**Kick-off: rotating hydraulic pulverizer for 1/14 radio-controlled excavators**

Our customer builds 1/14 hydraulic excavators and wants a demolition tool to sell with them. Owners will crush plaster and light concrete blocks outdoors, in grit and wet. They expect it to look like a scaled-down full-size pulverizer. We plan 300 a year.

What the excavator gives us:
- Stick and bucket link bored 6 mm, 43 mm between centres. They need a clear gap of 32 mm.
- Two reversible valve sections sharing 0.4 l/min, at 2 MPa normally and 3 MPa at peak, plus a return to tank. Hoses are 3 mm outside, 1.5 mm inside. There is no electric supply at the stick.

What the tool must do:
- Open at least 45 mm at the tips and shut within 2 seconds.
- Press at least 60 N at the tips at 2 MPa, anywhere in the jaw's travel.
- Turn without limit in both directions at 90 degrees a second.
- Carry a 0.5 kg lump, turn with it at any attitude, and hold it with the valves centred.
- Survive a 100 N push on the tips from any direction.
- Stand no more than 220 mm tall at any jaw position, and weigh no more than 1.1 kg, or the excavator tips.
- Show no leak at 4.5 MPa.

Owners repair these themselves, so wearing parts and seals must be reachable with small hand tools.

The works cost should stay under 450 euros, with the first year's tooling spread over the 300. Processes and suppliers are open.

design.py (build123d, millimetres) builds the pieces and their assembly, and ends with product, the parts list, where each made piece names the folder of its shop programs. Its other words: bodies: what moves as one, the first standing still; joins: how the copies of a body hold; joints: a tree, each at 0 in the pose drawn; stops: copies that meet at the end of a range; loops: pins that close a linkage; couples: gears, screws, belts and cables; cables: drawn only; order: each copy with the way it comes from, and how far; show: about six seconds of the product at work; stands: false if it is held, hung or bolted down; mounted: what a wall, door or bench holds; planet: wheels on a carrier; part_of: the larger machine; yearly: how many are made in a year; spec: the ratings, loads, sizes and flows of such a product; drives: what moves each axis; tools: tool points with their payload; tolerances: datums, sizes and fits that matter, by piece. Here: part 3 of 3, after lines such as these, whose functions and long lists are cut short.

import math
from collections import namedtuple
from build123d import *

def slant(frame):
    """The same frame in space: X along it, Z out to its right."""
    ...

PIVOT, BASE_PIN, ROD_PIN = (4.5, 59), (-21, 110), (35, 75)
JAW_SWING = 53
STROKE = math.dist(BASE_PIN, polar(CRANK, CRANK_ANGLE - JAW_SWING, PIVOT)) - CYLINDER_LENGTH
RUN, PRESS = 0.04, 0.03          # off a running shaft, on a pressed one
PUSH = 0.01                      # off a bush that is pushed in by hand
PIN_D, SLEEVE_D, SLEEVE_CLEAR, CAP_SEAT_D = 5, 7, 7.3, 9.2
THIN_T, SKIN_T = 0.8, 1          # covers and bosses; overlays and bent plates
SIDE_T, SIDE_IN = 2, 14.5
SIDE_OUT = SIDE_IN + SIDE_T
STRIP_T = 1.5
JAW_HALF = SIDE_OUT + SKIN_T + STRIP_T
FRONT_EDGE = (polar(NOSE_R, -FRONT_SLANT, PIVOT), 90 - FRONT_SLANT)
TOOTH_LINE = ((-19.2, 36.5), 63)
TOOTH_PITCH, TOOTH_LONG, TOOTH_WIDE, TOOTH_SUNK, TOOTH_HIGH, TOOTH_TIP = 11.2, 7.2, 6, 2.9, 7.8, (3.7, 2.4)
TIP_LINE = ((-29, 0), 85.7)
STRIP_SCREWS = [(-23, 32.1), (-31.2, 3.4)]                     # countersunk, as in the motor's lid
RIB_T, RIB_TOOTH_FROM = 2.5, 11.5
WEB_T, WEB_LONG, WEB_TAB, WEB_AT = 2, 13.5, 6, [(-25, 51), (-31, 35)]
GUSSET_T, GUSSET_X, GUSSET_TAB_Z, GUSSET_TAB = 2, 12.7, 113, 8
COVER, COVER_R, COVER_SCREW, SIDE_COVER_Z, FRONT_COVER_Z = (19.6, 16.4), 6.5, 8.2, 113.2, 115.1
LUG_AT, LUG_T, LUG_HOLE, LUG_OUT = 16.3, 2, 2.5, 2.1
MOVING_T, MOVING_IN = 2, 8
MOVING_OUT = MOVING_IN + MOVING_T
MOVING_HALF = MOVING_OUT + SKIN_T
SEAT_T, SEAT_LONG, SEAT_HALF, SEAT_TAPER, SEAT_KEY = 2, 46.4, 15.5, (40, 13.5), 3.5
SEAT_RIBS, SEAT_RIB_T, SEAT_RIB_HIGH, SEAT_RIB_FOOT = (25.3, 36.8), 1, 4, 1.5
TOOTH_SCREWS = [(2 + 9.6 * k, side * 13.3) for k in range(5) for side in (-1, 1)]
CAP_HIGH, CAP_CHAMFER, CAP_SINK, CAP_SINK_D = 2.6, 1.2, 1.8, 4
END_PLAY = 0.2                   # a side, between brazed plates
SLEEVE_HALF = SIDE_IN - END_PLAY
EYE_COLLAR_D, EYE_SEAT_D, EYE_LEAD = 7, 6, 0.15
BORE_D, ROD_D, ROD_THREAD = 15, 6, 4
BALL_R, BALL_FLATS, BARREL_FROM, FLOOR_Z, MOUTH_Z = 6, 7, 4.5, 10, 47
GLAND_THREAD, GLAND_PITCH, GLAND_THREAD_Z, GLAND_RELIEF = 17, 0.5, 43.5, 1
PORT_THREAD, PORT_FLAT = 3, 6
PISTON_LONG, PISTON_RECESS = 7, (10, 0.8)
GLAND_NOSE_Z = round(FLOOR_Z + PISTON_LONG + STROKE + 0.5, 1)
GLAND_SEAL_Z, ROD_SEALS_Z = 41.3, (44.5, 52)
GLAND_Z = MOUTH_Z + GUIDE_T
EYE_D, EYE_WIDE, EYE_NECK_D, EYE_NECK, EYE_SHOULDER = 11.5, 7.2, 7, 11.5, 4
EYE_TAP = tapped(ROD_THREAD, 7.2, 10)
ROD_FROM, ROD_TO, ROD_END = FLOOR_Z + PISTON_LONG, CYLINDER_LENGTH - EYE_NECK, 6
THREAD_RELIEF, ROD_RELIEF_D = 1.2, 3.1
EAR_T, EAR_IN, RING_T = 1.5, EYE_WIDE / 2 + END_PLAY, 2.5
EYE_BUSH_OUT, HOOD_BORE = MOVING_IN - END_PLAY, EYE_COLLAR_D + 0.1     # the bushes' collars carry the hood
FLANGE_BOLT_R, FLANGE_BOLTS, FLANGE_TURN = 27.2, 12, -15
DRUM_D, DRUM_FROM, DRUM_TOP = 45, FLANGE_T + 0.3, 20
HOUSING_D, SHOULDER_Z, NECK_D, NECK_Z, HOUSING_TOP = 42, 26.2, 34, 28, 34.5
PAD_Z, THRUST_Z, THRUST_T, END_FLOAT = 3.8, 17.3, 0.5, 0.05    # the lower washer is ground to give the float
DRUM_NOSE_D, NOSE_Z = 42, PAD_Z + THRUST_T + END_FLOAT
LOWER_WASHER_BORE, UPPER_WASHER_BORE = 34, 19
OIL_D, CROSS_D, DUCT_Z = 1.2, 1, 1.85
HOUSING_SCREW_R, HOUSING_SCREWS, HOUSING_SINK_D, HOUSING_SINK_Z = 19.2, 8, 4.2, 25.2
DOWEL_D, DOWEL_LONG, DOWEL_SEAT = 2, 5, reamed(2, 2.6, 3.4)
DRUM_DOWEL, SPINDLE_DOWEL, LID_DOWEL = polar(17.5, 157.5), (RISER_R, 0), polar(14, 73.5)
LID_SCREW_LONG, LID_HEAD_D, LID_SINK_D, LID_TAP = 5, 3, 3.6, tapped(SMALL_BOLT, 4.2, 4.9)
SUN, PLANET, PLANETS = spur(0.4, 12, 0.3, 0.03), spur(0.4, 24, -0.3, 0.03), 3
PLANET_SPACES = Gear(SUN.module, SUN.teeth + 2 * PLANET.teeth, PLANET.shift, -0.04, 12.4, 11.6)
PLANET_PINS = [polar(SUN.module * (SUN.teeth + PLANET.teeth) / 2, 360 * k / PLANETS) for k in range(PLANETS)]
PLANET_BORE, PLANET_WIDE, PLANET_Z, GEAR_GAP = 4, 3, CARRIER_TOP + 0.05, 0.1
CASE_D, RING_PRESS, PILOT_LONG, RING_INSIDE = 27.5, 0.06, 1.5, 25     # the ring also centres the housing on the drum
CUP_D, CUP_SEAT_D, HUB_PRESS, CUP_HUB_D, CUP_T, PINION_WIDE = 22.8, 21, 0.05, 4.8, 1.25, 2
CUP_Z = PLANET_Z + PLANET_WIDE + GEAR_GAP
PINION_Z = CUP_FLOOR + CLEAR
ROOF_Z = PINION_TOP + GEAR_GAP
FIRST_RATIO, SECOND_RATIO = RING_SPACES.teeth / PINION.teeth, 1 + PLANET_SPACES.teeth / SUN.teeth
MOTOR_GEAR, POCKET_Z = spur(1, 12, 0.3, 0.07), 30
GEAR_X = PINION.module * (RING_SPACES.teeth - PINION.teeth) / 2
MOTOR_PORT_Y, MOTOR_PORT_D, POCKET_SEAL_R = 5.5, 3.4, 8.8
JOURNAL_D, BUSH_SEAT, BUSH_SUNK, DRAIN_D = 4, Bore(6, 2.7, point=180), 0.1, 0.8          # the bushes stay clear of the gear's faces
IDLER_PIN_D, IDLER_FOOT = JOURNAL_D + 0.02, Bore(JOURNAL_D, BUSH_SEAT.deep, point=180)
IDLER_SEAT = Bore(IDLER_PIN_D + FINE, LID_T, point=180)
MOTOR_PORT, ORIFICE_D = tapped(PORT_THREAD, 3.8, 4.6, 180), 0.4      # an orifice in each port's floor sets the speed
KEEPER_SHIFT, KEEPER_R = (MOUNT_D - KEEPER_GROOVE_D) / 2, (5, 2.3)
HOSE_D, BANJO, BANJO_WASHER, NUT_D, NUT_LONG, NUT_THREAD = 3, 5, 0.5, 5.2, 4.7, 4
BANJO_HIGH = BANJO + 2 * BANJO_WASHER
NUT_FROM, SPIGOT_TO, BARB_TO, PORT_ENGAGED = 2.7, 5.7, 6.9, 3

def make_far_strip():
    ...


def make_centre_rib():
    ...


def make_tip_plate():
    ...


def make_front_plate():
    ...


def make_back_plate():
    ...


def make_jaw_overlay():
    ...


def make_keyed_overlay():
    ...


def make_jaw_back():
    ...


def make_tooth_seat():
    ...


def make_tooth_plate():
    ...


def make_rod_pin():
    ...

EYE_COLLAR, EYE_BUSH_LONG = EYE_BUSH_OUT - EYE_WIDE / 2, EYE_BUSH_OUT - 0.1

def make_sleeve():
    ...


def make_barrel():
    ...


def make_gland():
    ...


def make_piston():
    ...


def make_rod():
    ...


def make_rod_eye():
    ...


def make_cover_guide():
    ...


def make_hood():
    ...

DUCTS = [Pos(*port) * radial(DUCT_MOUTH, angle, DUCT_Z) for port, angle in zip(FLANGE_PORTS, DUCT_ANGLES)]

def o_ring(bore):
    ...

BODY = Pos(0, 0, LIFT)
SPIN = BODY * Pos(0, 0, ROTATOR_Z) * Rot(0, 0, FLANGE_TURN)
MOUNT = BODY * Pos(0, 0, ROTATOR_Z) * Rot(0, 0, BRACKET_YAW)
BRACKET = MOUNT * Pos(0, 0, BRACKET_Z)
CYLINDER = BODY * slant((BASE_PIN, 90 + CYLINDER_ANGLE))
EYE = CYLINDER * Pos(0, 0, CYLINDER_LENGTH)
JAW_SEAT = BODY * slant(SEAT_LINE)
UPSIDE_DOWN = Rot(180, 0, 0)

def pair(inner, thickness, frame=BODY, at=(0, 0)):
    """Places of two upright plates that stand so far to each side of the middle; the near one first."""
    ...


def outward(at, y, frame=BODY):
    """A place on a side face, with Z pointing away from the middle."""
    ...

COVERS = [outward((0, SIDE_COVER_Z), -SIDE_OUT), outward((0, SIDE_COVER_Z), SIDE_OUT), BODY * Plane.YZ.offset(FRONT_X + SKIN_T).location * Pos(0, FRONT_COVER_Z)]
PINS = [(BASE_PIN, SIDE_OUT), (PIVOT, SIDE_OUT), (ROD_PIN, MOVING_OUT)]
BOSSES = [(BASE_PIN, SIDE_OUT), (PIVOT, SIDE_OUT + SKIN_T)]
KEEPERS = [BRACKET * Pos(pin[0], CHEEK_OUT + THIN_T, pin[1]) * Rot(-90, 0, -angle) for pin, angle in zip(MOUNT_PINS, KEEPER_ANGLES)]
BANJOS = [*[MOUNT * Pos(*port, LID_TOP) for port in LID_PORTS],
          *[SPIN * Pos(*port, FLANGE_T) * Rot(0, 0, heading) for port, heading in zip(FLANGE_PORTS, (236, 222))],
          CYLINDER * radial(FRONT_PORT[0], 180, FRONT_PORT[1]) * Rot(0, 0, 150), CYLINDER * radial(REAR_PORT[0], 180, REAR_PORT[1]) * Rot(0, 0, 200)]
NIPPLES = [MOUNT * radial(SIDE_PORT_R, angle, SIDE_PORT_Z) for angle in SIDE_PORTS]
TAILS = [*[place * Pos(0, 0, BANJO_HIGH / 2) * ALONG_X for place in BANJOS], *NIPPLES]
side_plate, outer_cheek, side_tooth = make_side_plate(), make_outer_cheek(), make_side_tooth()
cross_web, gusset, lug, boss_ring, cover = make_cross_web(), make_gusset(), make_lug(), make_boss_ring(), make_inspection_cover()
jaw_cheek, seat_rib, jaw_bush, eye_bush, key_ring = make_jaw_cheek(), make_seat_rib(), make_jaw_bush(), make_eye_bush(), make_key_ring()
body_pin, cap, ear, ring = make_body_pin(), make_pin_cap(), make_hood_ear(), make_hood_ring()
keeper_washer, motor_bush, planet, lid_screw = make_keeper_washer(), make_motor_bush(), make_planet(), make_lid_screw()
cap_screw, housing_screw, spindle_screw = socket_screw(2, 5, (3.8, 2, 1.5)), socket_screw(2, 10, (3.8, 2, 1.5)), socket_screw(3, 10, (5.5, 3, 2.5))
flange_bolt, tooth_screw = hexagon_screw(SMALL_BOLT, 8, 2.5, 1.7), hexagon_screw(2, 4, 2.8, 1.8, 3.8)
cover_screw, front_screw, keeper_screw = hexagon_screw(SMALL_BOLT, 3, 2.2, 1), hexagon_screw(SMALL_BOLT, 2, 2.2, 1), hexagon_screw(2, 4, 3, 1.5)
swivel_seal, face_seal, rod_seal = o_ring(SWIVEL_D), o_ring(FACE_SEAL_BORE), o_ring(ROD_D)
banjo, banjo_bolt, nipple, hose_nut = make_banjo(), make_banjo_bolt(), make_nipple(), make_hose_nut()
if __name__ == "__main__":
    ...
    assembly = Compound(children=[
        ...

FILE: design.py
        pair(SIDE_OUT + SKIN_T, STRIP_T)[1] * make_far_strip(),  # Far strip-1
        *[outward(at, y) * lid_screw for y in (-JAW_HALF, JAW_HALF) for at in STRIP_SCREWS],  # Lid screw
        *[BODY * slant(TOOTH_LINE) * Pos(-k * TOOTH_PITCH, side * (JAW_HALF - TOOTH_WIDE / 2), 0) * side_tooth for side in (1, -1) for k in range(2)],  # Side tooth
        pair(-RIB_T / 2, RIB_T)[0] * make_centre_rib(),  # Centre rib-1
        *[BODY * Pos(x, 0, z - WEB_T / 2) * cross_web for x, z in WEB_AT],  # Cross web
        BODY * slant(TIP_LINE) * make_tip_plate(),  # Tip plate-1
        BODY * make_front_plate(),  # Front plate-1
        BODY * make_back_plate(),  # Back plate-1
        *[BODY * Pos(x, 0, 0) * Rot(0, 0, turn) * Pos(0, GUSSET_T / 2, 0) * Rot(90, 0, 0) * gusset for turn in (-90, 90) for x in (-GUSSET_X, GUSSET_X)],  # Gusset
        *[place * lug for place in pair(SIDE_IN + 0.8, LUG_T, BODY * slant(FRONT_EDGE), (LUG_AT, SKIN_T))],  # Lug
        *[outward(at, -y) * boss_ring for at, y in BOSSES],  # Boss ring
        *[outward(at, y) * key_ring for at, y in BOSSES],  # Key ring
        *[place * cover for place in COVERS],  # Inspection cover
        *[place * Pos(x, 0, THIN_T) * cover_screw for place in COVERS[:2] for x in (-COVER_SCREW, COVER_SCREW)],  # Cover screw
        *[COVERS[2] * Pos(x, 0, THIN_T) * front_screw for x in (-COVER_SCREW, COVER_SCREW)],  # Front screw

        *[place * jaw_cheek for place in pair(MOVING_IN, MOVING_T)],  # Jaw cheek
        pair(MOVING_OUT, SKIN_T)[0] * make_jaw_overlay(),  # Jaw overlay-1
        pair(MOVING_OUT, SKIN_T)[1] * make_keyed_overlay(),  # Keyed overlay-1
        BODY * make_jaw_back(),  # Jaw back-1
        JAW_SEAT * Pos(0, 0, -SEAT_T) * make_tooth_seat(),  # Tooth seat-1
        *[JAW_SEAT * Pos(at, 0, -SEAT_T) * Rot(0, 0, turn) * Pos(0, -SEAT_RIB_T / 2, 0) * Rot(-90, 0, 0) * seat_rib for turn in (90, -90) for at in SEAT_RIBS],  # Seat rib
        JAW_SEAT * make_tooth_plate(),  # Tooth plate-1
        *[JAW_SEAT * Pos(*at, -SEAT_T) * UPSIDE_DOWN * tooth_screw for at in TOOTH_SCREWS],  # Tooth screw
        outward(BASE_PIN, SLEEVE_HALF) * UPSIDE_DOWN * make_sleeve(),  # Sleeve-1
        *[outward(PIVOT, y) * UPSIDE_DOWN * jaw_bush for y in (-SLEEVE_HALF, SLEEVE_HALF)],  # Jaw bush
        *[outward(at, y) * UPSIDE_DOWN * body_pin for at, y in PINS[:2]],  # Body pin
        outward(*PINS[2]) * UPSIDE_DOWN * make_rod_pin(),  # Rod pin-1
        *[outward(at, -y - END_PLAY) * cap for at, y in PINS],  # Pin cap
        *[outward(at, -y - END_PLAY) * Pos(0, 0, CAP_HIGH - CAP_SINK) * cap_screw for at, y in PINS],  # Cap screw

        CYLINDER * make_barrel(),  # Barrel-1
        CYLINDER * Pos(0, 0, MOUTH_Z) * make_cover_guide(),  # Cover guide-1
        CYLINDER * make_gland(),  # Gland-1
        CYLINDER * Pos(0, 0, FLOOR_Z) * make_piston(),  # Piston-1
        CYLINDER * make_rod(),  # Rod-1
        CYLINDER * Pos(0, 0, ROD_FROM - THREAD_RELIEF / 2) * o_ring(3),  # Piston seal-1
        CYLINDER * Pos(0, 0, FLOOR_Z + PISTON_LONG / 2) * o_ring(13),  # Bore seal-1
        CYLINDER * Pos(0, 0, GLAND_SEAL_Z) * o_ring(14),  # Gland seal-1
        *[CYLINDER * Pos(0, 0, z) * rod_seal for z in ROD_SEALS_Z],  # Rod seal
        EYE * make_rod_eye(),  # Rod eye-1
        *[outward(ROD_PIN, y) * UPSIDE_DOWN * eye_bush for y in (-EYE_BUSH_OUT, EYE_BUSH_OUT)],  # Eye bush
        EYE * make_hood(),  # Hood-1
        *[place * ear for place in pair(EAR_IN, EAR_T, EYE)],  # Hood ear
        *[place * ring for place in pair(EAR_IN + EAR_T, RING_T, EYE)],  # Hood ring

        *[place * banjo for place in BANJOS],  # Banjo
        *[place * Pos(0, 0, BANJO_HIGH) * banjo_bolt for place in BANJOS[:5]],  # Banjo bolt
        *[place * Pos(0, 0, BANJO_HIGH) * banjo_bolt for place in BANJOS[5:]],  # Brass banjo bolt
        *[place * nipple for place in NIPPLES],  # Nipple
        *[place * Pos(0, 0, NUT_FROM) * hose_nut for place in TAILS],  # Hose nut
    ])


# ---------------------------------------------------------------- the product

def copies(name, count, first=1):
    return [f"{name}-{k}" for k in range(first, first + count)]


def spot(place, *at):
    return [round(v, 2) for v in (place * Pos(*at)).position]


def way(place, *along):
    return [round(v, 4) for v in (place * Pos(*along)).position - place.position]


def made(name, material, finish, *threads):
    return {name: {"folder": name.lower().replace(" ", "_"), "material": material, "finish": finish, **({"threads": list(threads)} if threads else {})}}


def bought(name, what, finish, material=None, grams=None, *threads):
    more = {"material": material, "grams": grams, "threads": list(threads)}
    return {name: {"bought": what, "finish": finish, **{key: value for key, value in more.items() if value}}}


def thread(male, d, pitch, start, end, axis=(0, 0, 1)):
    return {"male": male, "d": d, "pitch": pitch, "from": [start * a for a in axis], "to": [end * a for a in axis]}


def put(names, side=None, travel=40):
    return {"put": [names] if isinstance(names, str) else names, **({"from": side, "travel": travel} if side else {})}


def fitting(k):
    """The steps that screw on a banjo, its bolt and its hose nut."""
    place, bolt = BANJOS[k - 1], [*copies("Banjo bolt", 5), *copies("Brass banjo bolt", 2)][k - 1]
    return [put(f"Banjo-{k}", way(place, 0, 0, 1), 10), put(bolt, way(place, 0, 0, 1), 12), put(f"Hose nut-{k}", way(place, 1, 0, 0), 6)]


def hose(*through):
    return {"d": HOSE_D, "finish": "black plastic", "through": list(through)}


def tail(body, k, sense=1):
    return [body, spot(TAILS[k - 1], 0, 0, BARB_TO + 0.1), way(TAILS[k - 1], 0, 0, sense)]


def mouth(k):
    return spot(TAILS[k - 1], 0, 0, BARB_TO - 1)


def oil(start, end, bore=CROSS_D, bar=None):
    return {"of": "hydraulic oil", "bar": bar or PEAK_BAR, "in": start, "out": end, "bore": bore}


def via(body, x, y, z, *heading):
    return [body, spot(BODY, x, y, z), list(heading)]


def face_at(x, y, z, place):
    return {"at": [x, y, round(z, 2)], "place": place}


def round_at(x, y, z, d, **bands):
    return {"at": [round(x, 3), round(y, 3), round(z, 2)], "d": round(d, 2), **bands}


STAINLESS, BRIGHT, BRASS, ALUMINIUM, GEAR_STEEL = "stainless steel 304", "stainless steel 303", "brass C360", "aluminium 6061-T6", "alloy steel 42CrMo4"
BRONZE = "phosphor bronze"
RATED_BAR, PEAK_BAR, DRAIN_BAR = 20, 30, 1
MOTOR_CC, MOTOR_YIELD, GEAR_YIELD = 0.38, 0.5, 0.9     # cm3 a turn; the share of its torque that the motor's journals, and the two stages, leave
TURN_RATED, TURN_PEAK = (round(bar / 10 * MOTOR_CC / 2 / math.pi * MOTOR_YIELD * FIRST_RATIO * SECOND_RATIO * GEAR_YIELD, 1) for bar in (RATED_BAR, PEAK_BAR))
RAM_RATED, RAM_PEAK = (round(bar / 10 * math.pi * BORE_D ** 2 / 4, -1) for bar in (RATED_BAR, PEAK_BAR))
JAW_PEAK, TIP_LOAD = 7.4, 100     # N m on the shut stop; N with which the host or a hand pushes the tips about
SEAT_BAND, PIN_ZONE = [-0.007, 0.007], 0.02     # of the motor's milled press seats; of the places of the two pins that set its lid
POCKET_BAND, THRUST_BAND = 0.01, 0.02           # of the motor pocket's floor and rim; of the drum's two thrust faces
BITE = spot(JAW_SEAT, 27, 0, 9)
BLASTED, BLACK = "#92968f blasted stainless steel", "#141416 anodised"
PLATES = ["Bracket cheek", "Bracket base", "Bracket boss", "Top plate", "Deck sheet", "Side plate", "Outer cheek", "Wear strip", "Far strip", "Side tooth",
          "Centre rib", "Cross web", "Tip plate", "Front plate", "Back plate", "Gusset", "Lug", "Boss ring", "Key ring", "Inspection cover", "Jaw cheek",
          "Jaw overlay", "Keyed overlay", "Jaw back", "Tooth seat", "Seat rib", "Tooth plate", "Hood", "Hood ear", "Hood ring"]
UP, DOWN, NEAR, FAR, FRONT, BACK = [0, 0, 1], [0, 0, -1], [0, -1, 0], [0, 1, 0], [1, 0, 0], [-1, 0, 0]
OUT, IN, TOWARD_TEETH = way(CYLINDER, 0, 0, 1), way(CYLINDER, 0, 0, -1), way(JAW_SEAT, 0, 0, 1)
BRACKET_NEAR, BRACKET_FAR = way(BRACKET, 0, -1, 0), way(BRACKET, 0, 1, 0)

BODY_PLATES = ["Top plate-1", "Deck sheet-1", *copies("Side plate", 2), *copies("Outer cheek", 2), "Wear strip-1", "Far strip-1", *copies("Side tooth", 4),
               "Centre rib-1", *copies("Cross web", 2), "Tip plate-1", "Front plate-1", "Back plate-1", *copies("Gusset", 4), *copies("Lug", 2),
               *copies("Boss ring", 2), *copies("Key ring", 2)]
JAW_PLATES = [*copies("Jaw cheek", 2), "Jaw overlay-1", "Keyed overlay-1", "Jaw back-1", "Tooth seat-1", *copies("Seat rib", 4)]
BRAZED = [("Top plate-1", "Deck sheet-1"), ("Deck sheet-1", "Front plate-1"), ("Jaw back-1", "Tooth seat-1"),
          *[("Centre rib-1", other) for other in ("Cross web-1", "Cross web-2", "Tip plate-1")]]
WELDED = []
for k, boss, overlay in ((1, "Boss ring", "Jaw overlay-1"), (2, "Key ring", "Keyed overlay-1")):
    two = (2 * k - 1, 2 * k)
    BRAZED += [(f"Side plate-{k}", other) for other in ("Top plate-1", "Deck sheet-1", "Front plate-1", "Back plate-1", "Tip plate-1", "Cross web-1",
                                                        "Cross web-2", f"Outer cheek-{k}", *[f"{n}-{i}" for n in ("Gusset", "Side tooth") for i in two])]
    BRAZED += [("Front plate-1", f"Lug-{k}"), *[("Deck sheet-1", f"Gusset-{i}") for i in two]]
    BRAZED += [(f"Jaw cheek-{k}", other) for other in (overlay, "Jaw back-1", "Tooth seat-1")]
    BRAZED += [("Tooth seat-1", f"Seat rib-{i}") for i in two]
    BRAZED += [(f"Bracket cheek-{k}", "Bracket base-1"), (f"Hood ear-{k}", "Hood-1"), (f"Hood ear-{k}", f"Hood ring-{k}")]
    WELDED += [(f"Side plate-{k}", f"{boss}-1"), (f"Outer cheek-{k}", f"{boss}-2")]
    WELDED += [(f"Bracket cheek-{k}", f"Bracket boss-{i}") for i in two]

product = {
    "name": "Rotating hydraulic pulverizer for 1/14 RC excavators",
    "yearly": 300,
    "pieces": {
        **{key: value for name in PLATES for key, value in made(name, STAINLESS, BLASTED).items()},
        **{key: value for name in ("Motor lid", "Motor housing", "Swivel drum", "Flange") for key, value in made(name, ALUMINIUM, BLACK).items()},
        **{key: value for name in ("Mount pin", "Body pin", "Rod pin", "Pin cap", "Spindle") for key, value in made(name, BRIGHT, "stainless steel").items()},
        **{key: value for name in ("Bearing bush", "Sleeve", "Jaw bush", "Eye bush") for key, value in made(name, BRASS, "brass").items()},
        **{key: value for name in ("Motor bush", "Sun bush", "Idler gear", "Planet", "Upper washer", "Lower washer")
           for key, value in made(name, BRONZE, "bronze").items()},
        **{key: value for name in ("Drive gear", "Idler pin", "Pinion", "Ring gear", "Ring hub", "Sun shaft", "Planet ring")
           for key, value in made(name, GEAR_STEEL, "steel").items()},
        **made("Pin keeper", STAINLESS, "stainless steel"),
        **made("Keeper washer", STAINLESS, "stainless steel"),
        **made("Cover guide", "brass C260", "brass"),
        **made("Barrel", BRASS, "brass", thread(False, GLAND_THREAD, GLAND_PITCH, MOUTH_Z, GLAND_THREAD_Z)),
        **made("Gland", BRASS, "brass", thread(True, GLAND_THREAD, GLAND_PITCH, GLAND_THREAD_Z, GLAND_Z - THREAD_RELIEF)),
        **made("Piston", BRASS, "brass", thread(False, ROD_THREAD, 0.7, PISTON_LONG - THREAD_RELIEF, PISTON_RECESS[1])),
        **made("Rod", BRIGHT, "stainless steel", thread(True, ROD_THREAD, 0.7, ROD_FROM - ROD_END, ROD_FROM - THREAD_RELIEF),
               thread(True, ROD_THREAD, 0.7, ROD_TO + ROD_END, ROD_TO + THREAD_RELIEF)),
        **made("Rod eye", BRIGHT, "stainless steel", thread(False, ROD_THREAD, 0.7, -EYE_NECK, EYE_TAP.deep - EYE_NECK)),
        **bought("Bracket screw", "ISO7380 M2.5x8", "blackened steel"),
        **bought("Housing screw", "ISO4762 M2x10", "blackened steel"),
        **bought("Spindle screw", "ISO4762 M3x10", "blackened steel"),
        **bought("Cap screw", "ISO4762 M2x5", "blackened steel"),
        **bought("Flange plug", "ISO4026 M2.5x2", "blackened steel"),
        **bought("Dowel", "ISO2338 2x5", "steel"),
        **bought("Lid screw", "countersunk screw ISO 7046 M1.6x5", "stainless steel", STAINLESS, 0.1, thread(True, 1.6, 0.35, -1, -LID_SCREW_LONG)),
        **bought("Flange bolt", "model hexagon screw M1.6x8, 2.5 across flats", "stainless steel", STAINLESS, 0.2, thread(True, 1.6, 0.35, 0, -8)),
        **bought("Cover screw", "model hexagon screw M1.6x3, 2.2 across flats", "stainless steel", STAINLESS, 0.08, thread(True, 1.6, 0.35, 0, -3)),
        **bought("Front screw", "model hexagon screw M1.6x2, 2.2 across flats", "stainless steel", STAINLESS, 0.06, thread(True, 1.6, 0.35, 0, -2)),
        **bought("Keeper screw", "model hexagon screw M2x4, 3 across flats", "stainless steel", STAINLESS, 0.2, thread(True, 2, 0.4, 0, -4)),
        **bought("Tooth screw", "model hexagon collar screw M2x4, 2.8 across flats", "blackened steel", "bolt steel 23MnB4", 0.2, thread(True, 2, 0.4, 0, -4)),
        **bought("Swivel seal", "ORING 14x1", "black rubber", "rubber NBR"),
        **bought("Face seal", "ORING 1.5x1", "black rubber", "rubber NBR"),
        **bought("Case seal", "ORING 27.5x1", "black rubber", "rubber NBR"),
        **bought("Gland seal", "ORING 14x1", "black rubber", "rubber NBR"),
        **bought("Bore seal", "ORING 13x1", "black rubber", "rubber NBR"),
        **bought("Piston seal", "ORING 3x1", "black rubber", "rubber NBR"),
        **bought("Rod seal", "ORING 6x1", "black rubber", "rubber NBR"),
        **bought("Pocket seal", "NBR O-ring 24.5 x 1, laid oval", "black rubber", "rubber NBR", 0.08),
        **bought("Bearing outer ring", "ball bearing 6704-2RS 20x27x4", "steel", "bearing steel 100Cr6", 3.7),
        **bought("Bearing inner ring", "ball bearing 6704-2RS 20x27x4", "steel", "bearing steel 100Cr6", 2.2),
        **bought("Banjo", "banjo M3 with sealing washers, for 3 mm hose", "nickel", BRASS, 1,
                 {**thread(True, NUT_THREAD, 0.5, 0, 0), "from": [BANJO / 2, 0, BANJO_HIGH / 2], "to": [SPIGOT_TO, 0, BANJO_HIGH / 2]}),
        **{key: value for name, finish in (("Banjo bolt", "nickel"), ("Brass banjo bolt", "brass")) for key, value in
           bought(name, "hollow banjo bolt M3x9", finish, BRASS, 0.7, thread(True, PORT_THREAD, 0.5, 1 - BANJO_HIGH, -BANJO_HIGH - PORT_ENGAGED)).items()},
        **bought("Nipple", "straight fitting M3 with face seal, for 3 mm hose", "nickel", BRASS, 0.9,
                 thread(True, PORT_THREAD, 0.5, 0, -PORT_ENGAGED), thread(True, NUT_THREAD, 0.5, BANJO / 2, SPIGOT_TO)),
        **bought("Hose nut", "knurled hose nut M4x0.5, for 3 mm hose", "brass", BRASS, 0.3, thread(False, NUT_THREAD, 0.5, 0, SPIGOT_TO - NUT_FROM + 0.5)),
    },
    "bodies": {
        "mount": ["Bracket base-1"],
        "body": [*BODY_PLATES, *copies("Inspection cover", 3), *copies("Cover screw", 4), *copies("Front screw", 2), *copies("Lid screw", 4, 5), "Flange-1", *copies("Flange bolt", FLANGE_BOLTS), "Spindle-1",
                 "Bearing bush-1", "Lower washer-1", *copies("Spindle screw", 3), "Dowel-3", *copies("Face seal", 2, 3), *copies("Flange plug", 2), "Bearing inner ring-1",
                 *copies("Body pin", 2), *copies("Pin cap", 2), *copies("Cap screw", 2), *copies("Banjo", 2, 4), *copies("Banjo bolt", 2, 4), *copies("Hose nut", 2, 4)],
        "motor shaft": ["Drive gear-1", "Pinion-1"],
        "idler": ["Idler gear-1"],
        "sun": ["Sun shaft-1", "Ring hub-1", "Ring gear-1"],
        **{f"planet {k + 1}": [f"Planet-{k + 1}"] for k in range(PLANETS)},
        "jaw": [*JAW_PLATES, "Tooth plate-1", *copies("Tooth screw", 10), *copies("Jaw bush", 2), "Rod pin-1", "Pin cap-3", "Cap screw-3"],
        "barrel": ["Barrel-1", "Sleeve-1", "Gland-1", "Cover guide-1", "Gland seal-1", *copies("Rod seal", 2),
                   *copies("Banjo", 2, 6), *copies("Brass banjo bolt", 2), *copies("Hose nut", 2, 6)],
        "rod": ["Rod-1", "Piston-1", "Piston seal-1", "Bore seal-1", "Rod eye-1", *copies("Eye bush", 2), "Hood-1", *copies("Hood ear", 2), *copies("Hood ring", 2)],
    },
    # The four plate structures are silver brazed in a furnace; their thin boss rings are laser welded on.
    # Plates without a tab are first held in a jig, on dummy pins through the pin holes, and tacked by laser; the holes are reamed in line afterwards.
    # The filler also runs along the touching edges that are not listed
    # Pressed bushes are reamed to size once more in place, the motor's pair in line with the lid screwed on.
    # The linkage's sleeve and bushes are push fits of finished size; the plates beside them keep them in
    # The pinion drives by its flat; retaining compound keeps it on the shaft.
    # Screws, piston and rod eye are set with threadlocker and the flange plugs with thread sealant
    "joins": [*[[a, b, "braze"] for a, b in BRAZED], *[[a, b, "weld"] for a, b in WELDED],
              ["Motor bush-2", "Motor lid-1", "press"],
              *[[piece, "Motor housing-1", "press"] for piece in ("Motor bush-1", "Idler pin-1", "Sun bush-1", "Planet ring-1")],
              ["Ring hub-1", "Ring gear-1", "press"], ["Pinion-1", "Drive gear-1", "glue"]],
    "joints": [
        {"name": "rotation", "type": "hinge", "on": "mount", "moves": "body", "at": spot(MOUNT, 0, 0, DRUM_TOP / 2), "axis": UP},
        {"name": "motor", "type": "hinge", "on": "mount", "moves": "motor shaft", "at": spot(MOUNT, -GEAR_X, 0, POCKET_Z), "axis": UP},
        {"name": "motor idler", "type": "hinge", "on": "mount", "moves": "idler", "at": spot(MOUNT, GEAR_X, 0, POCKET_Z), "axis": UP},
        {"name": "sun", "type": "hinge", "on": "mount", "moves": "sun", "at": spot(MOUNT, 0, 0, ROOF_Z), "axis": UP},
        *[{"name": f"planet {k + 1}", "type": "hinge", "on": "body", "moves": f"planet {k + 1}", "at": spot(SPIN, *at, PLANET_Z), "axis": UP}
          for k, at in enumerate(PLANET_PINS)],
        {"name": "jaw", "type": "hinge", "on": "body", "moves": "jaw", "at": spot(BODY, PIVOT[0], 0, PIVOT[1]), "axis": FAR, "range": [0, JAW_SWING]},
        {"name": "cylinder", "type": "hinge", "on": "body", "moves": "barrel", "at": spot(CYLINDER, 0, 0, 0), "axis": FAR},
        {"name": "ram", "type": "slide", "on": "barrel", "moves": "rod", "at": spot(CYLINDER, 0, 0, GLAND_Z), "axis": OUT, "range": [0, round(STROKE, 2)]},
    ],
    "loops": [{"between": ["rod", "jaw"], "at": spot(EYE, 0, 0, 0), "axis": FAR}],
    "stops": [{"joint": "ram", "at": 0, "between": ["Piston-1", "Barrel-1"]}, {"joint": "ram", "at": round(STROKE, 2), "between": ["Tooth plate-1", "Tip plate-1"]}],
    "couples": [*[{"follows": f"planet {k + 1}", "drive": "rotation", "ratio": -PLANET_SPACES.teeth / PLANET.teeth,
                   "between": [f"Planet-{k + 1}", "Planet ring-1"], "planet": True} for k in range(PLANETS)],
                {"follows": "sun", "drive": "rotation", "ratio": SECOND_RATIO, "between": ["Sun shaft-1", "Planet-1"], "planet": True},
                {"follows": "motor", "drive": "sun", "ratio": FIRST_RATIO, "between": ["Pinion-1", "Ring gear-1"]},
                {"follows": "motor idler", "drive": "motor", "ratio": -1, "between": ["Idler gear-1", "Drive gear-1"]}],
    # Rated at 2 MPa, peak at 3 MPa. Rotation: 18.5 to 1, and 7 cm3 a turn; orifices and a metre of hose each way pass 0.11 l/min.
    # With the axis level and the payload gripped, seals, washers and payload take 0.5 N m, and 0.8 to start.
    # There is no brake: friction holds the payload with the valve shut, and shut-in oil the rest.
    # 100 N across the tips raises 2.5 MPa at most in the motor, which then yields at about 12 degrees a second as it leaks.
    # Ram: a 15 mm bore, which gives the jaw 10 N m open and 5 N m shut; oil shut in by the host's valve holds it.
    "drives": [{"joint": "rotation", "by": ["Motor housing-1", "Drive gear-1"], "rated": TURN_RATED, "peak": TURN_PEAK, "speed": 90},
               {"joint": "ram", "by": ["Barrel-1", "Piston-1"], "rated": RAM_RATED, "peak": RAM_PEAK, "speed": 14}],
    "tools": [{"on": "Tooth plate-1", "at": BITE, "payload_kg": 0.5}],
    # There are no electrics. The host's pump gives 2 to 3 MPa and about 0.4 l/min through two valve sections:
    #   rotation valve -> hoses 1 and 3 -> orifices in the lid -> gear motor; hose 2 drains the gear case to the tank
    #   jaw valve -> hoses 4 and 5 -> housing -> swivel -> flange -> hoses 6 (opens) and 7 (shuts) -> cylinder
    # Centring the valves or stopping the pump stops both axes.
    "cables": [
        hose(tail("mount", 1), via("mount", 26, 0.7, 168, 1, 0.24, -0.12), via("mount", 55, 7, 162, 1, 0.15, -0.27), via("mount", 85, 10, 152, 1, 0.07, -0.4)),
        hose(tail("mount", 2), via("mount", 28, 7, 168.4, 1, 0.24, -0.1), via("mount", 52, 12, 164.3, 1, 0.2, -0.22), via("mount", 81, 17, 156, 1, 0.15, -0.35)),
        hose(tail("mount", 3), via("mount", 24, 11.8, 169.1, 1, 0.25, -0.02), via("mount", 79, 26, 168.9, 1, 0.23, 0)),
        hose(tail("mount", 8), via("mount", 65, -10, 145.7, 1, -0.13, -0.25), via("mount", 100, -13, 133, 1, -0.05, -0.45)),
        hose(tail("mount", 9), via("mount", 65, 44, 153.4, 1, 0.52, 0.07)),
        hose(tail("body", 4), via("body", -38.3, -13.5, 120, 0, -0.1, -1), via("body", -29, -9.5, 98, 0.7, 0.2, -0.7),
             ["barrel", spot(CYLINDER, -14.2, 8.5, 16), OUT], tail("barrel", 6, -1)),
        hose(tail("body", 5), via("body", -43, 5, 121, 0, -0.2, -1), tail("barrel", 7, -1)),
    ],
    "order": [
        {"group": "body", "steps": [
            put("Side plate-2"), put(copies("Cross web", 2), NEAR), put("Centre rib-1", NEAR), put("Side plate-1", NEAR),
            put("Outer cheek-1", NEAR), put("Outer cheek-2", FAR),
            put(copies("Boss ring", 2), NEAR), put(copies("Key ring", 2), FAR), put(copies("Gusset", 2), NEAR), put(copies("Gusset", 2, 3), FAR),
            put("Tip plate-1", way(slant(TIP_LINE), 0, 0, 1)), put(copies("Side tooth", 2), NEAR), put(copies("Side tooth", 2, 3), FAR),
            put("Front plate-1", FRONT), put(copies("Lug", 2), FRONT), put("Back plate-1", BACK), put("Deck sheet-1", UP), put("Top plate-1", UP),
            put("Wear strip-1", NEAR), put("Far strip-1", FAR), put(copies("Lid screw", 2, 5), NEAR), put(copies("Lid screw", 2, 7), FAR)]},
        {"group": "jaw", "steps": [
            put("Tooth seat-1"), put(copies("Jaw cheek", 2), way(JAW_SEAT, 0, 0, -1)), put("Jaw overlay-1", NEAR), put("Keyed overlay-1", FAR),
            put("Jaw back-1", [1, 0, -0.1]), put(copies("Seat rib", 4), way(JAW_SEAT, 0, 0, -1)),
            put("Jaw bush-1", NEAR), put("Jaw bush-2", FAR),
            put("Tooth plate-1", TOWARD_TEETH), put(copies("Tooth screw", 10), way(JAW_SEAT, 0, 0, -1), 10)]},
        {"group": "hood", "steps": [put("Hood-1"), put(copies("Hood ear", 2), way(CYLINDER, -1, 0, 0)), put("Hood ring-1", FAR), put("Hood ring-2", NEAR)]},
        {"group": "bracket", "steps": [
            put("Bracket base-1"), put(copies("Bracket cheek", 2), UP), put(copies("Bracket boss", 2), BRACKET_NEAR), put(copies("Bracket boss", 2, 3), BRACKET_FAR)]},
        {"group": "ram", "steps": [
            put("Gland-1"), put(copies("Rod seal", 2), OUT, 15), put("Gland seal-1", IN, 10), put("Cover guide-1", IN, 15), put("Rod-1", IN, 50),
            put("Piston seal-1", IN, 10), put("Piston-1", IN, 10), put("Bore seal-1", IN, 10), put("Rod eye-1", OUT, 10)]},
        {"group": "cylinder", "steps": [
            put("Barrel-1"), put("Sleeve-1", FAR), put("@ram", OUT, 45), *fitting(6), *fitting(7), put("@hood", OUT, 50),
            put("Eye bush-1", NEAR, 20), put("Eye bush-2", FAR, 20)]},
        {"group": "bearing", "steps": [put("Bearing bush-1"), put(["Bearing inner ring-1", "Bearing outer ring-1"], UP)]},
        {"group": "sun", "steps": [put("Ring hub-1"), put("Ring gear-1", UP), put("Sun shaft-1", DOWN)]},
        {"group": "lid", "steps": [put("Motor lid-1"), put("Motor bush-2", DOWN)]},
        {"group": "motor", "steps": [
            put("Motor housing-1"), put(["Sun bush-1", "Planet ring-1"], DOWN), put(["Motor bush-1", "Idler pin-1", "Dowel-1"], UP),
            put("Drive gear-1", UP), put("Idler gear-1", UP), put("Pocket seal-1", UP), put("@lid", UP), put(copies("Lid screw", 4), UP),
            put("Pinion-1", DOWN), put("Case seal-1", DOWN)]},
        {"group": "rotator", "steps": [
            put("Swivel drum-1"), put(copies("Swivel seal", 3), UP), put("Upper washer-1", UP), put("Spindle-1", UP), put("@bearing", DOWN),
            put(["Lower washer-1", "Dowel-3", *copies("Face seal", 2, 3)], DOWN), put("Flange-1", DOWN), put(copies("Spindle screw", 3), DOWN),
            *[put(f"Flange plug-{k + 1}", way(SPIN * duct, 0, 0, 1), 5) for k, duct in enumerate(DUCTS)],
            put(copies("Planet", PLANETS), UP), put("@sun", UP),
            put(["Dowel-2", *copies("Face seal", 2)], UP), put("@motor", UP), put(copies("Housing screw", HOUSING_SCREWS), UP)]},
        put("@body"), put("@cylinder", OUT, 80), put("Body pin-1", FAR), put("@jaw", [1, 0, -0.3], 60), put(["Body pin-2", "Rod pin-1"], FAR),
        put(copies("Pin cap", 3), NEAR), put(copies("Cap screw", 3), NEAR),
        put("@rotator", UP), put(copies("Flange bolt", FLANGE_BOLTS), UP), *fitting(4), *fitting(5),
        put("@bracket", UP), put(copies("Bracket screw", 6), UP), *fitting(2), *fitting(1), *fitting(3),
        *[put(f"{name}-{first + k}", way(place, 0, 0, 1), 10) for name, first in (("Nipple", 1), ("Hose nut", 8)) for k, place in enumerate(NIPPLES)],
        *[put(f"Inspection cover-{k + 1}", way(place, 0, 0, 1), 10) for k, place in enumerate(COVERS)],
        put(copies("Cover screw", 2), NEAR, 10), put(copies("Cover screw", 2, 3), FAR, 10), put(copies("Front screw", 2), FRONT, 10),
        put(copies("Mount pin", 2), BRACKET_NEAR, 50), put(copies("Keeper washer", 2), BRACKET_FAR, 10),
        *[{"put": [f"Pin keeper-{k + 1}"], "path": [way(place, -KEEPER_SHIFT, 0, 0), way(place, 0, 0, 10)]} for k, place in enumerate(KEEPERS)],
        put(copies("Keeper screw", 2), BRACKET_FAR),
    ],
    "show": [{"move": {"rotation": 90}, "seconds": 1}, {"move": {"ram": round(STROKE, 2)}, "seconds": 1.5}, {"move": {"ram": 0}, "seconds": 1},
             {"move": {"rotation": 360}, "seconds": 3}, {"move": {"ram": round(STROKE, 2)}, "seconds": 1.5}, {"move": {"ram": 0}, "seconds": 1}],
    # Held closer than the process gives: the faces that set the motor's end play and the drum's float, the press fits of the drive,
    # and the push fits of the linkage
    "tolerances": {
        "Motor housing": {"datums": [[0, NECK_D / 2 - 1, HOUSING_TOP]], "features": [
            face_at(0, NECK_D / 2 - 1, HOUSING_TOP, POCKET_BAND), face_at(0, MOTOR_PORT_Y, POCKET_Z, POCKET_BAND),
            round_at(-GEAR_X, 0, POCKET_Z - 1, BUSH_SEAT.d, size=SEAT_BAND),
            round_at(GEAR_X, 0, POCKET_Z - 1, IDLER_FOOT.d, size=SEAT_BAND, position=PIN_ZONE),
            round_at(*LID_DOWEL, HOUSING_TOP - 1, DOWEL_D, position=PIN_ZONE)]},
        "Motor lid": {"features": [
            round_at(-GEAR_X, 0, HOUSING_TOP + 1, BUSH_SEAT.d, size=SEAT_BAND),
            round_at(GEAR_X, 0, HOUSING_TOP + 1, IDLER_SEAT.d, position=PIN_ZONE),
            round_at(*LID_DOWEL, HOUSING_TOP + 1, DOWEL_D, position=PIN_ZONE)]},
        "Motor bush": {"features": [round_at(0, 0, 1, BUSH_SEAT.d + PRESS, size="h7")]},
        "Sleeve": {"features": [round_at(0, 0, SLEEVE_HALF, SLEEVE_D - PUSH, size="h7")]},
        "Jaw bush": {"features": [round_at(0, 0, SLEEVE_HALF - MOVING_HALF + 1, SLEEVE_D - PUSH, size="h7")]},
        "Eye bush": {"features": [round_at(0, 0, EYE_COLLAR + 1, EYE_SEAT_D - PUSH, size="h7")]},
        "Ring hub": {"features": [round_at(0, 0, CUP_Z + 0.5, CUP_SEAT_D + HUB_PRESS, size="js7")]},
        "Planet ring": {"features": [round_at(0, 0, ROOF_Z - 1, CASE_D + RING_PRESS, size="js7")]},
        "Swivel drum": {"features": [face_at(0, UPPER_WASHER_BORE / 2 + 1, THRUST_Z, THRUST_BAND),
                                     face_at(0, LOWER_WASHER_BORE / 2 + 1, NOSE_Z, THRUST_BAND)]},
    },
    "stands": False,
    "mounted": copies("Mount pin", 2),     # they pass through the host's stick and bucket link
    "part_of": "1/14 RC hydraulic excavator",
    "spec": {
        "grams": 950,
        "flows": [oil(mouth(1), mouth(3), ORIFICE_D), oil(spot(MOUNT, GEAR_X, 0, PINION_Z + 1), mouth(2), bar=DRAIN_BAR),
                  oil(mouth(8), mouth(4)), oil(mouth(9), mouth(5)),
                  oil(mouth(7), spot(CYLINDER, 3, 0, FLOOR_Z + 0.4)), oil(mouth(6), spot(CYLINDER, 5, 0, GLAND_NOSE_Z - 5))],
        "work": [{"drive": "ram", "by": "fluid", "out": "jaw", "travel": JAW_SWING, "newtons": 4000, "rated": RAM_RATED}],
        "loads": [*[{"in": name, "bar": PEAK_BAR} for name in ("Barrel-1", "Motor housing-1", "Swivel drum-1")],
                  {"joint": "jaw", "newton_metres": JAW_PEAK},
                  *[{"on": "Tip plate-1", "newtons": TIP_LOAD, "way": side} for side in (FAR, BACK, UP)]],
    },
}
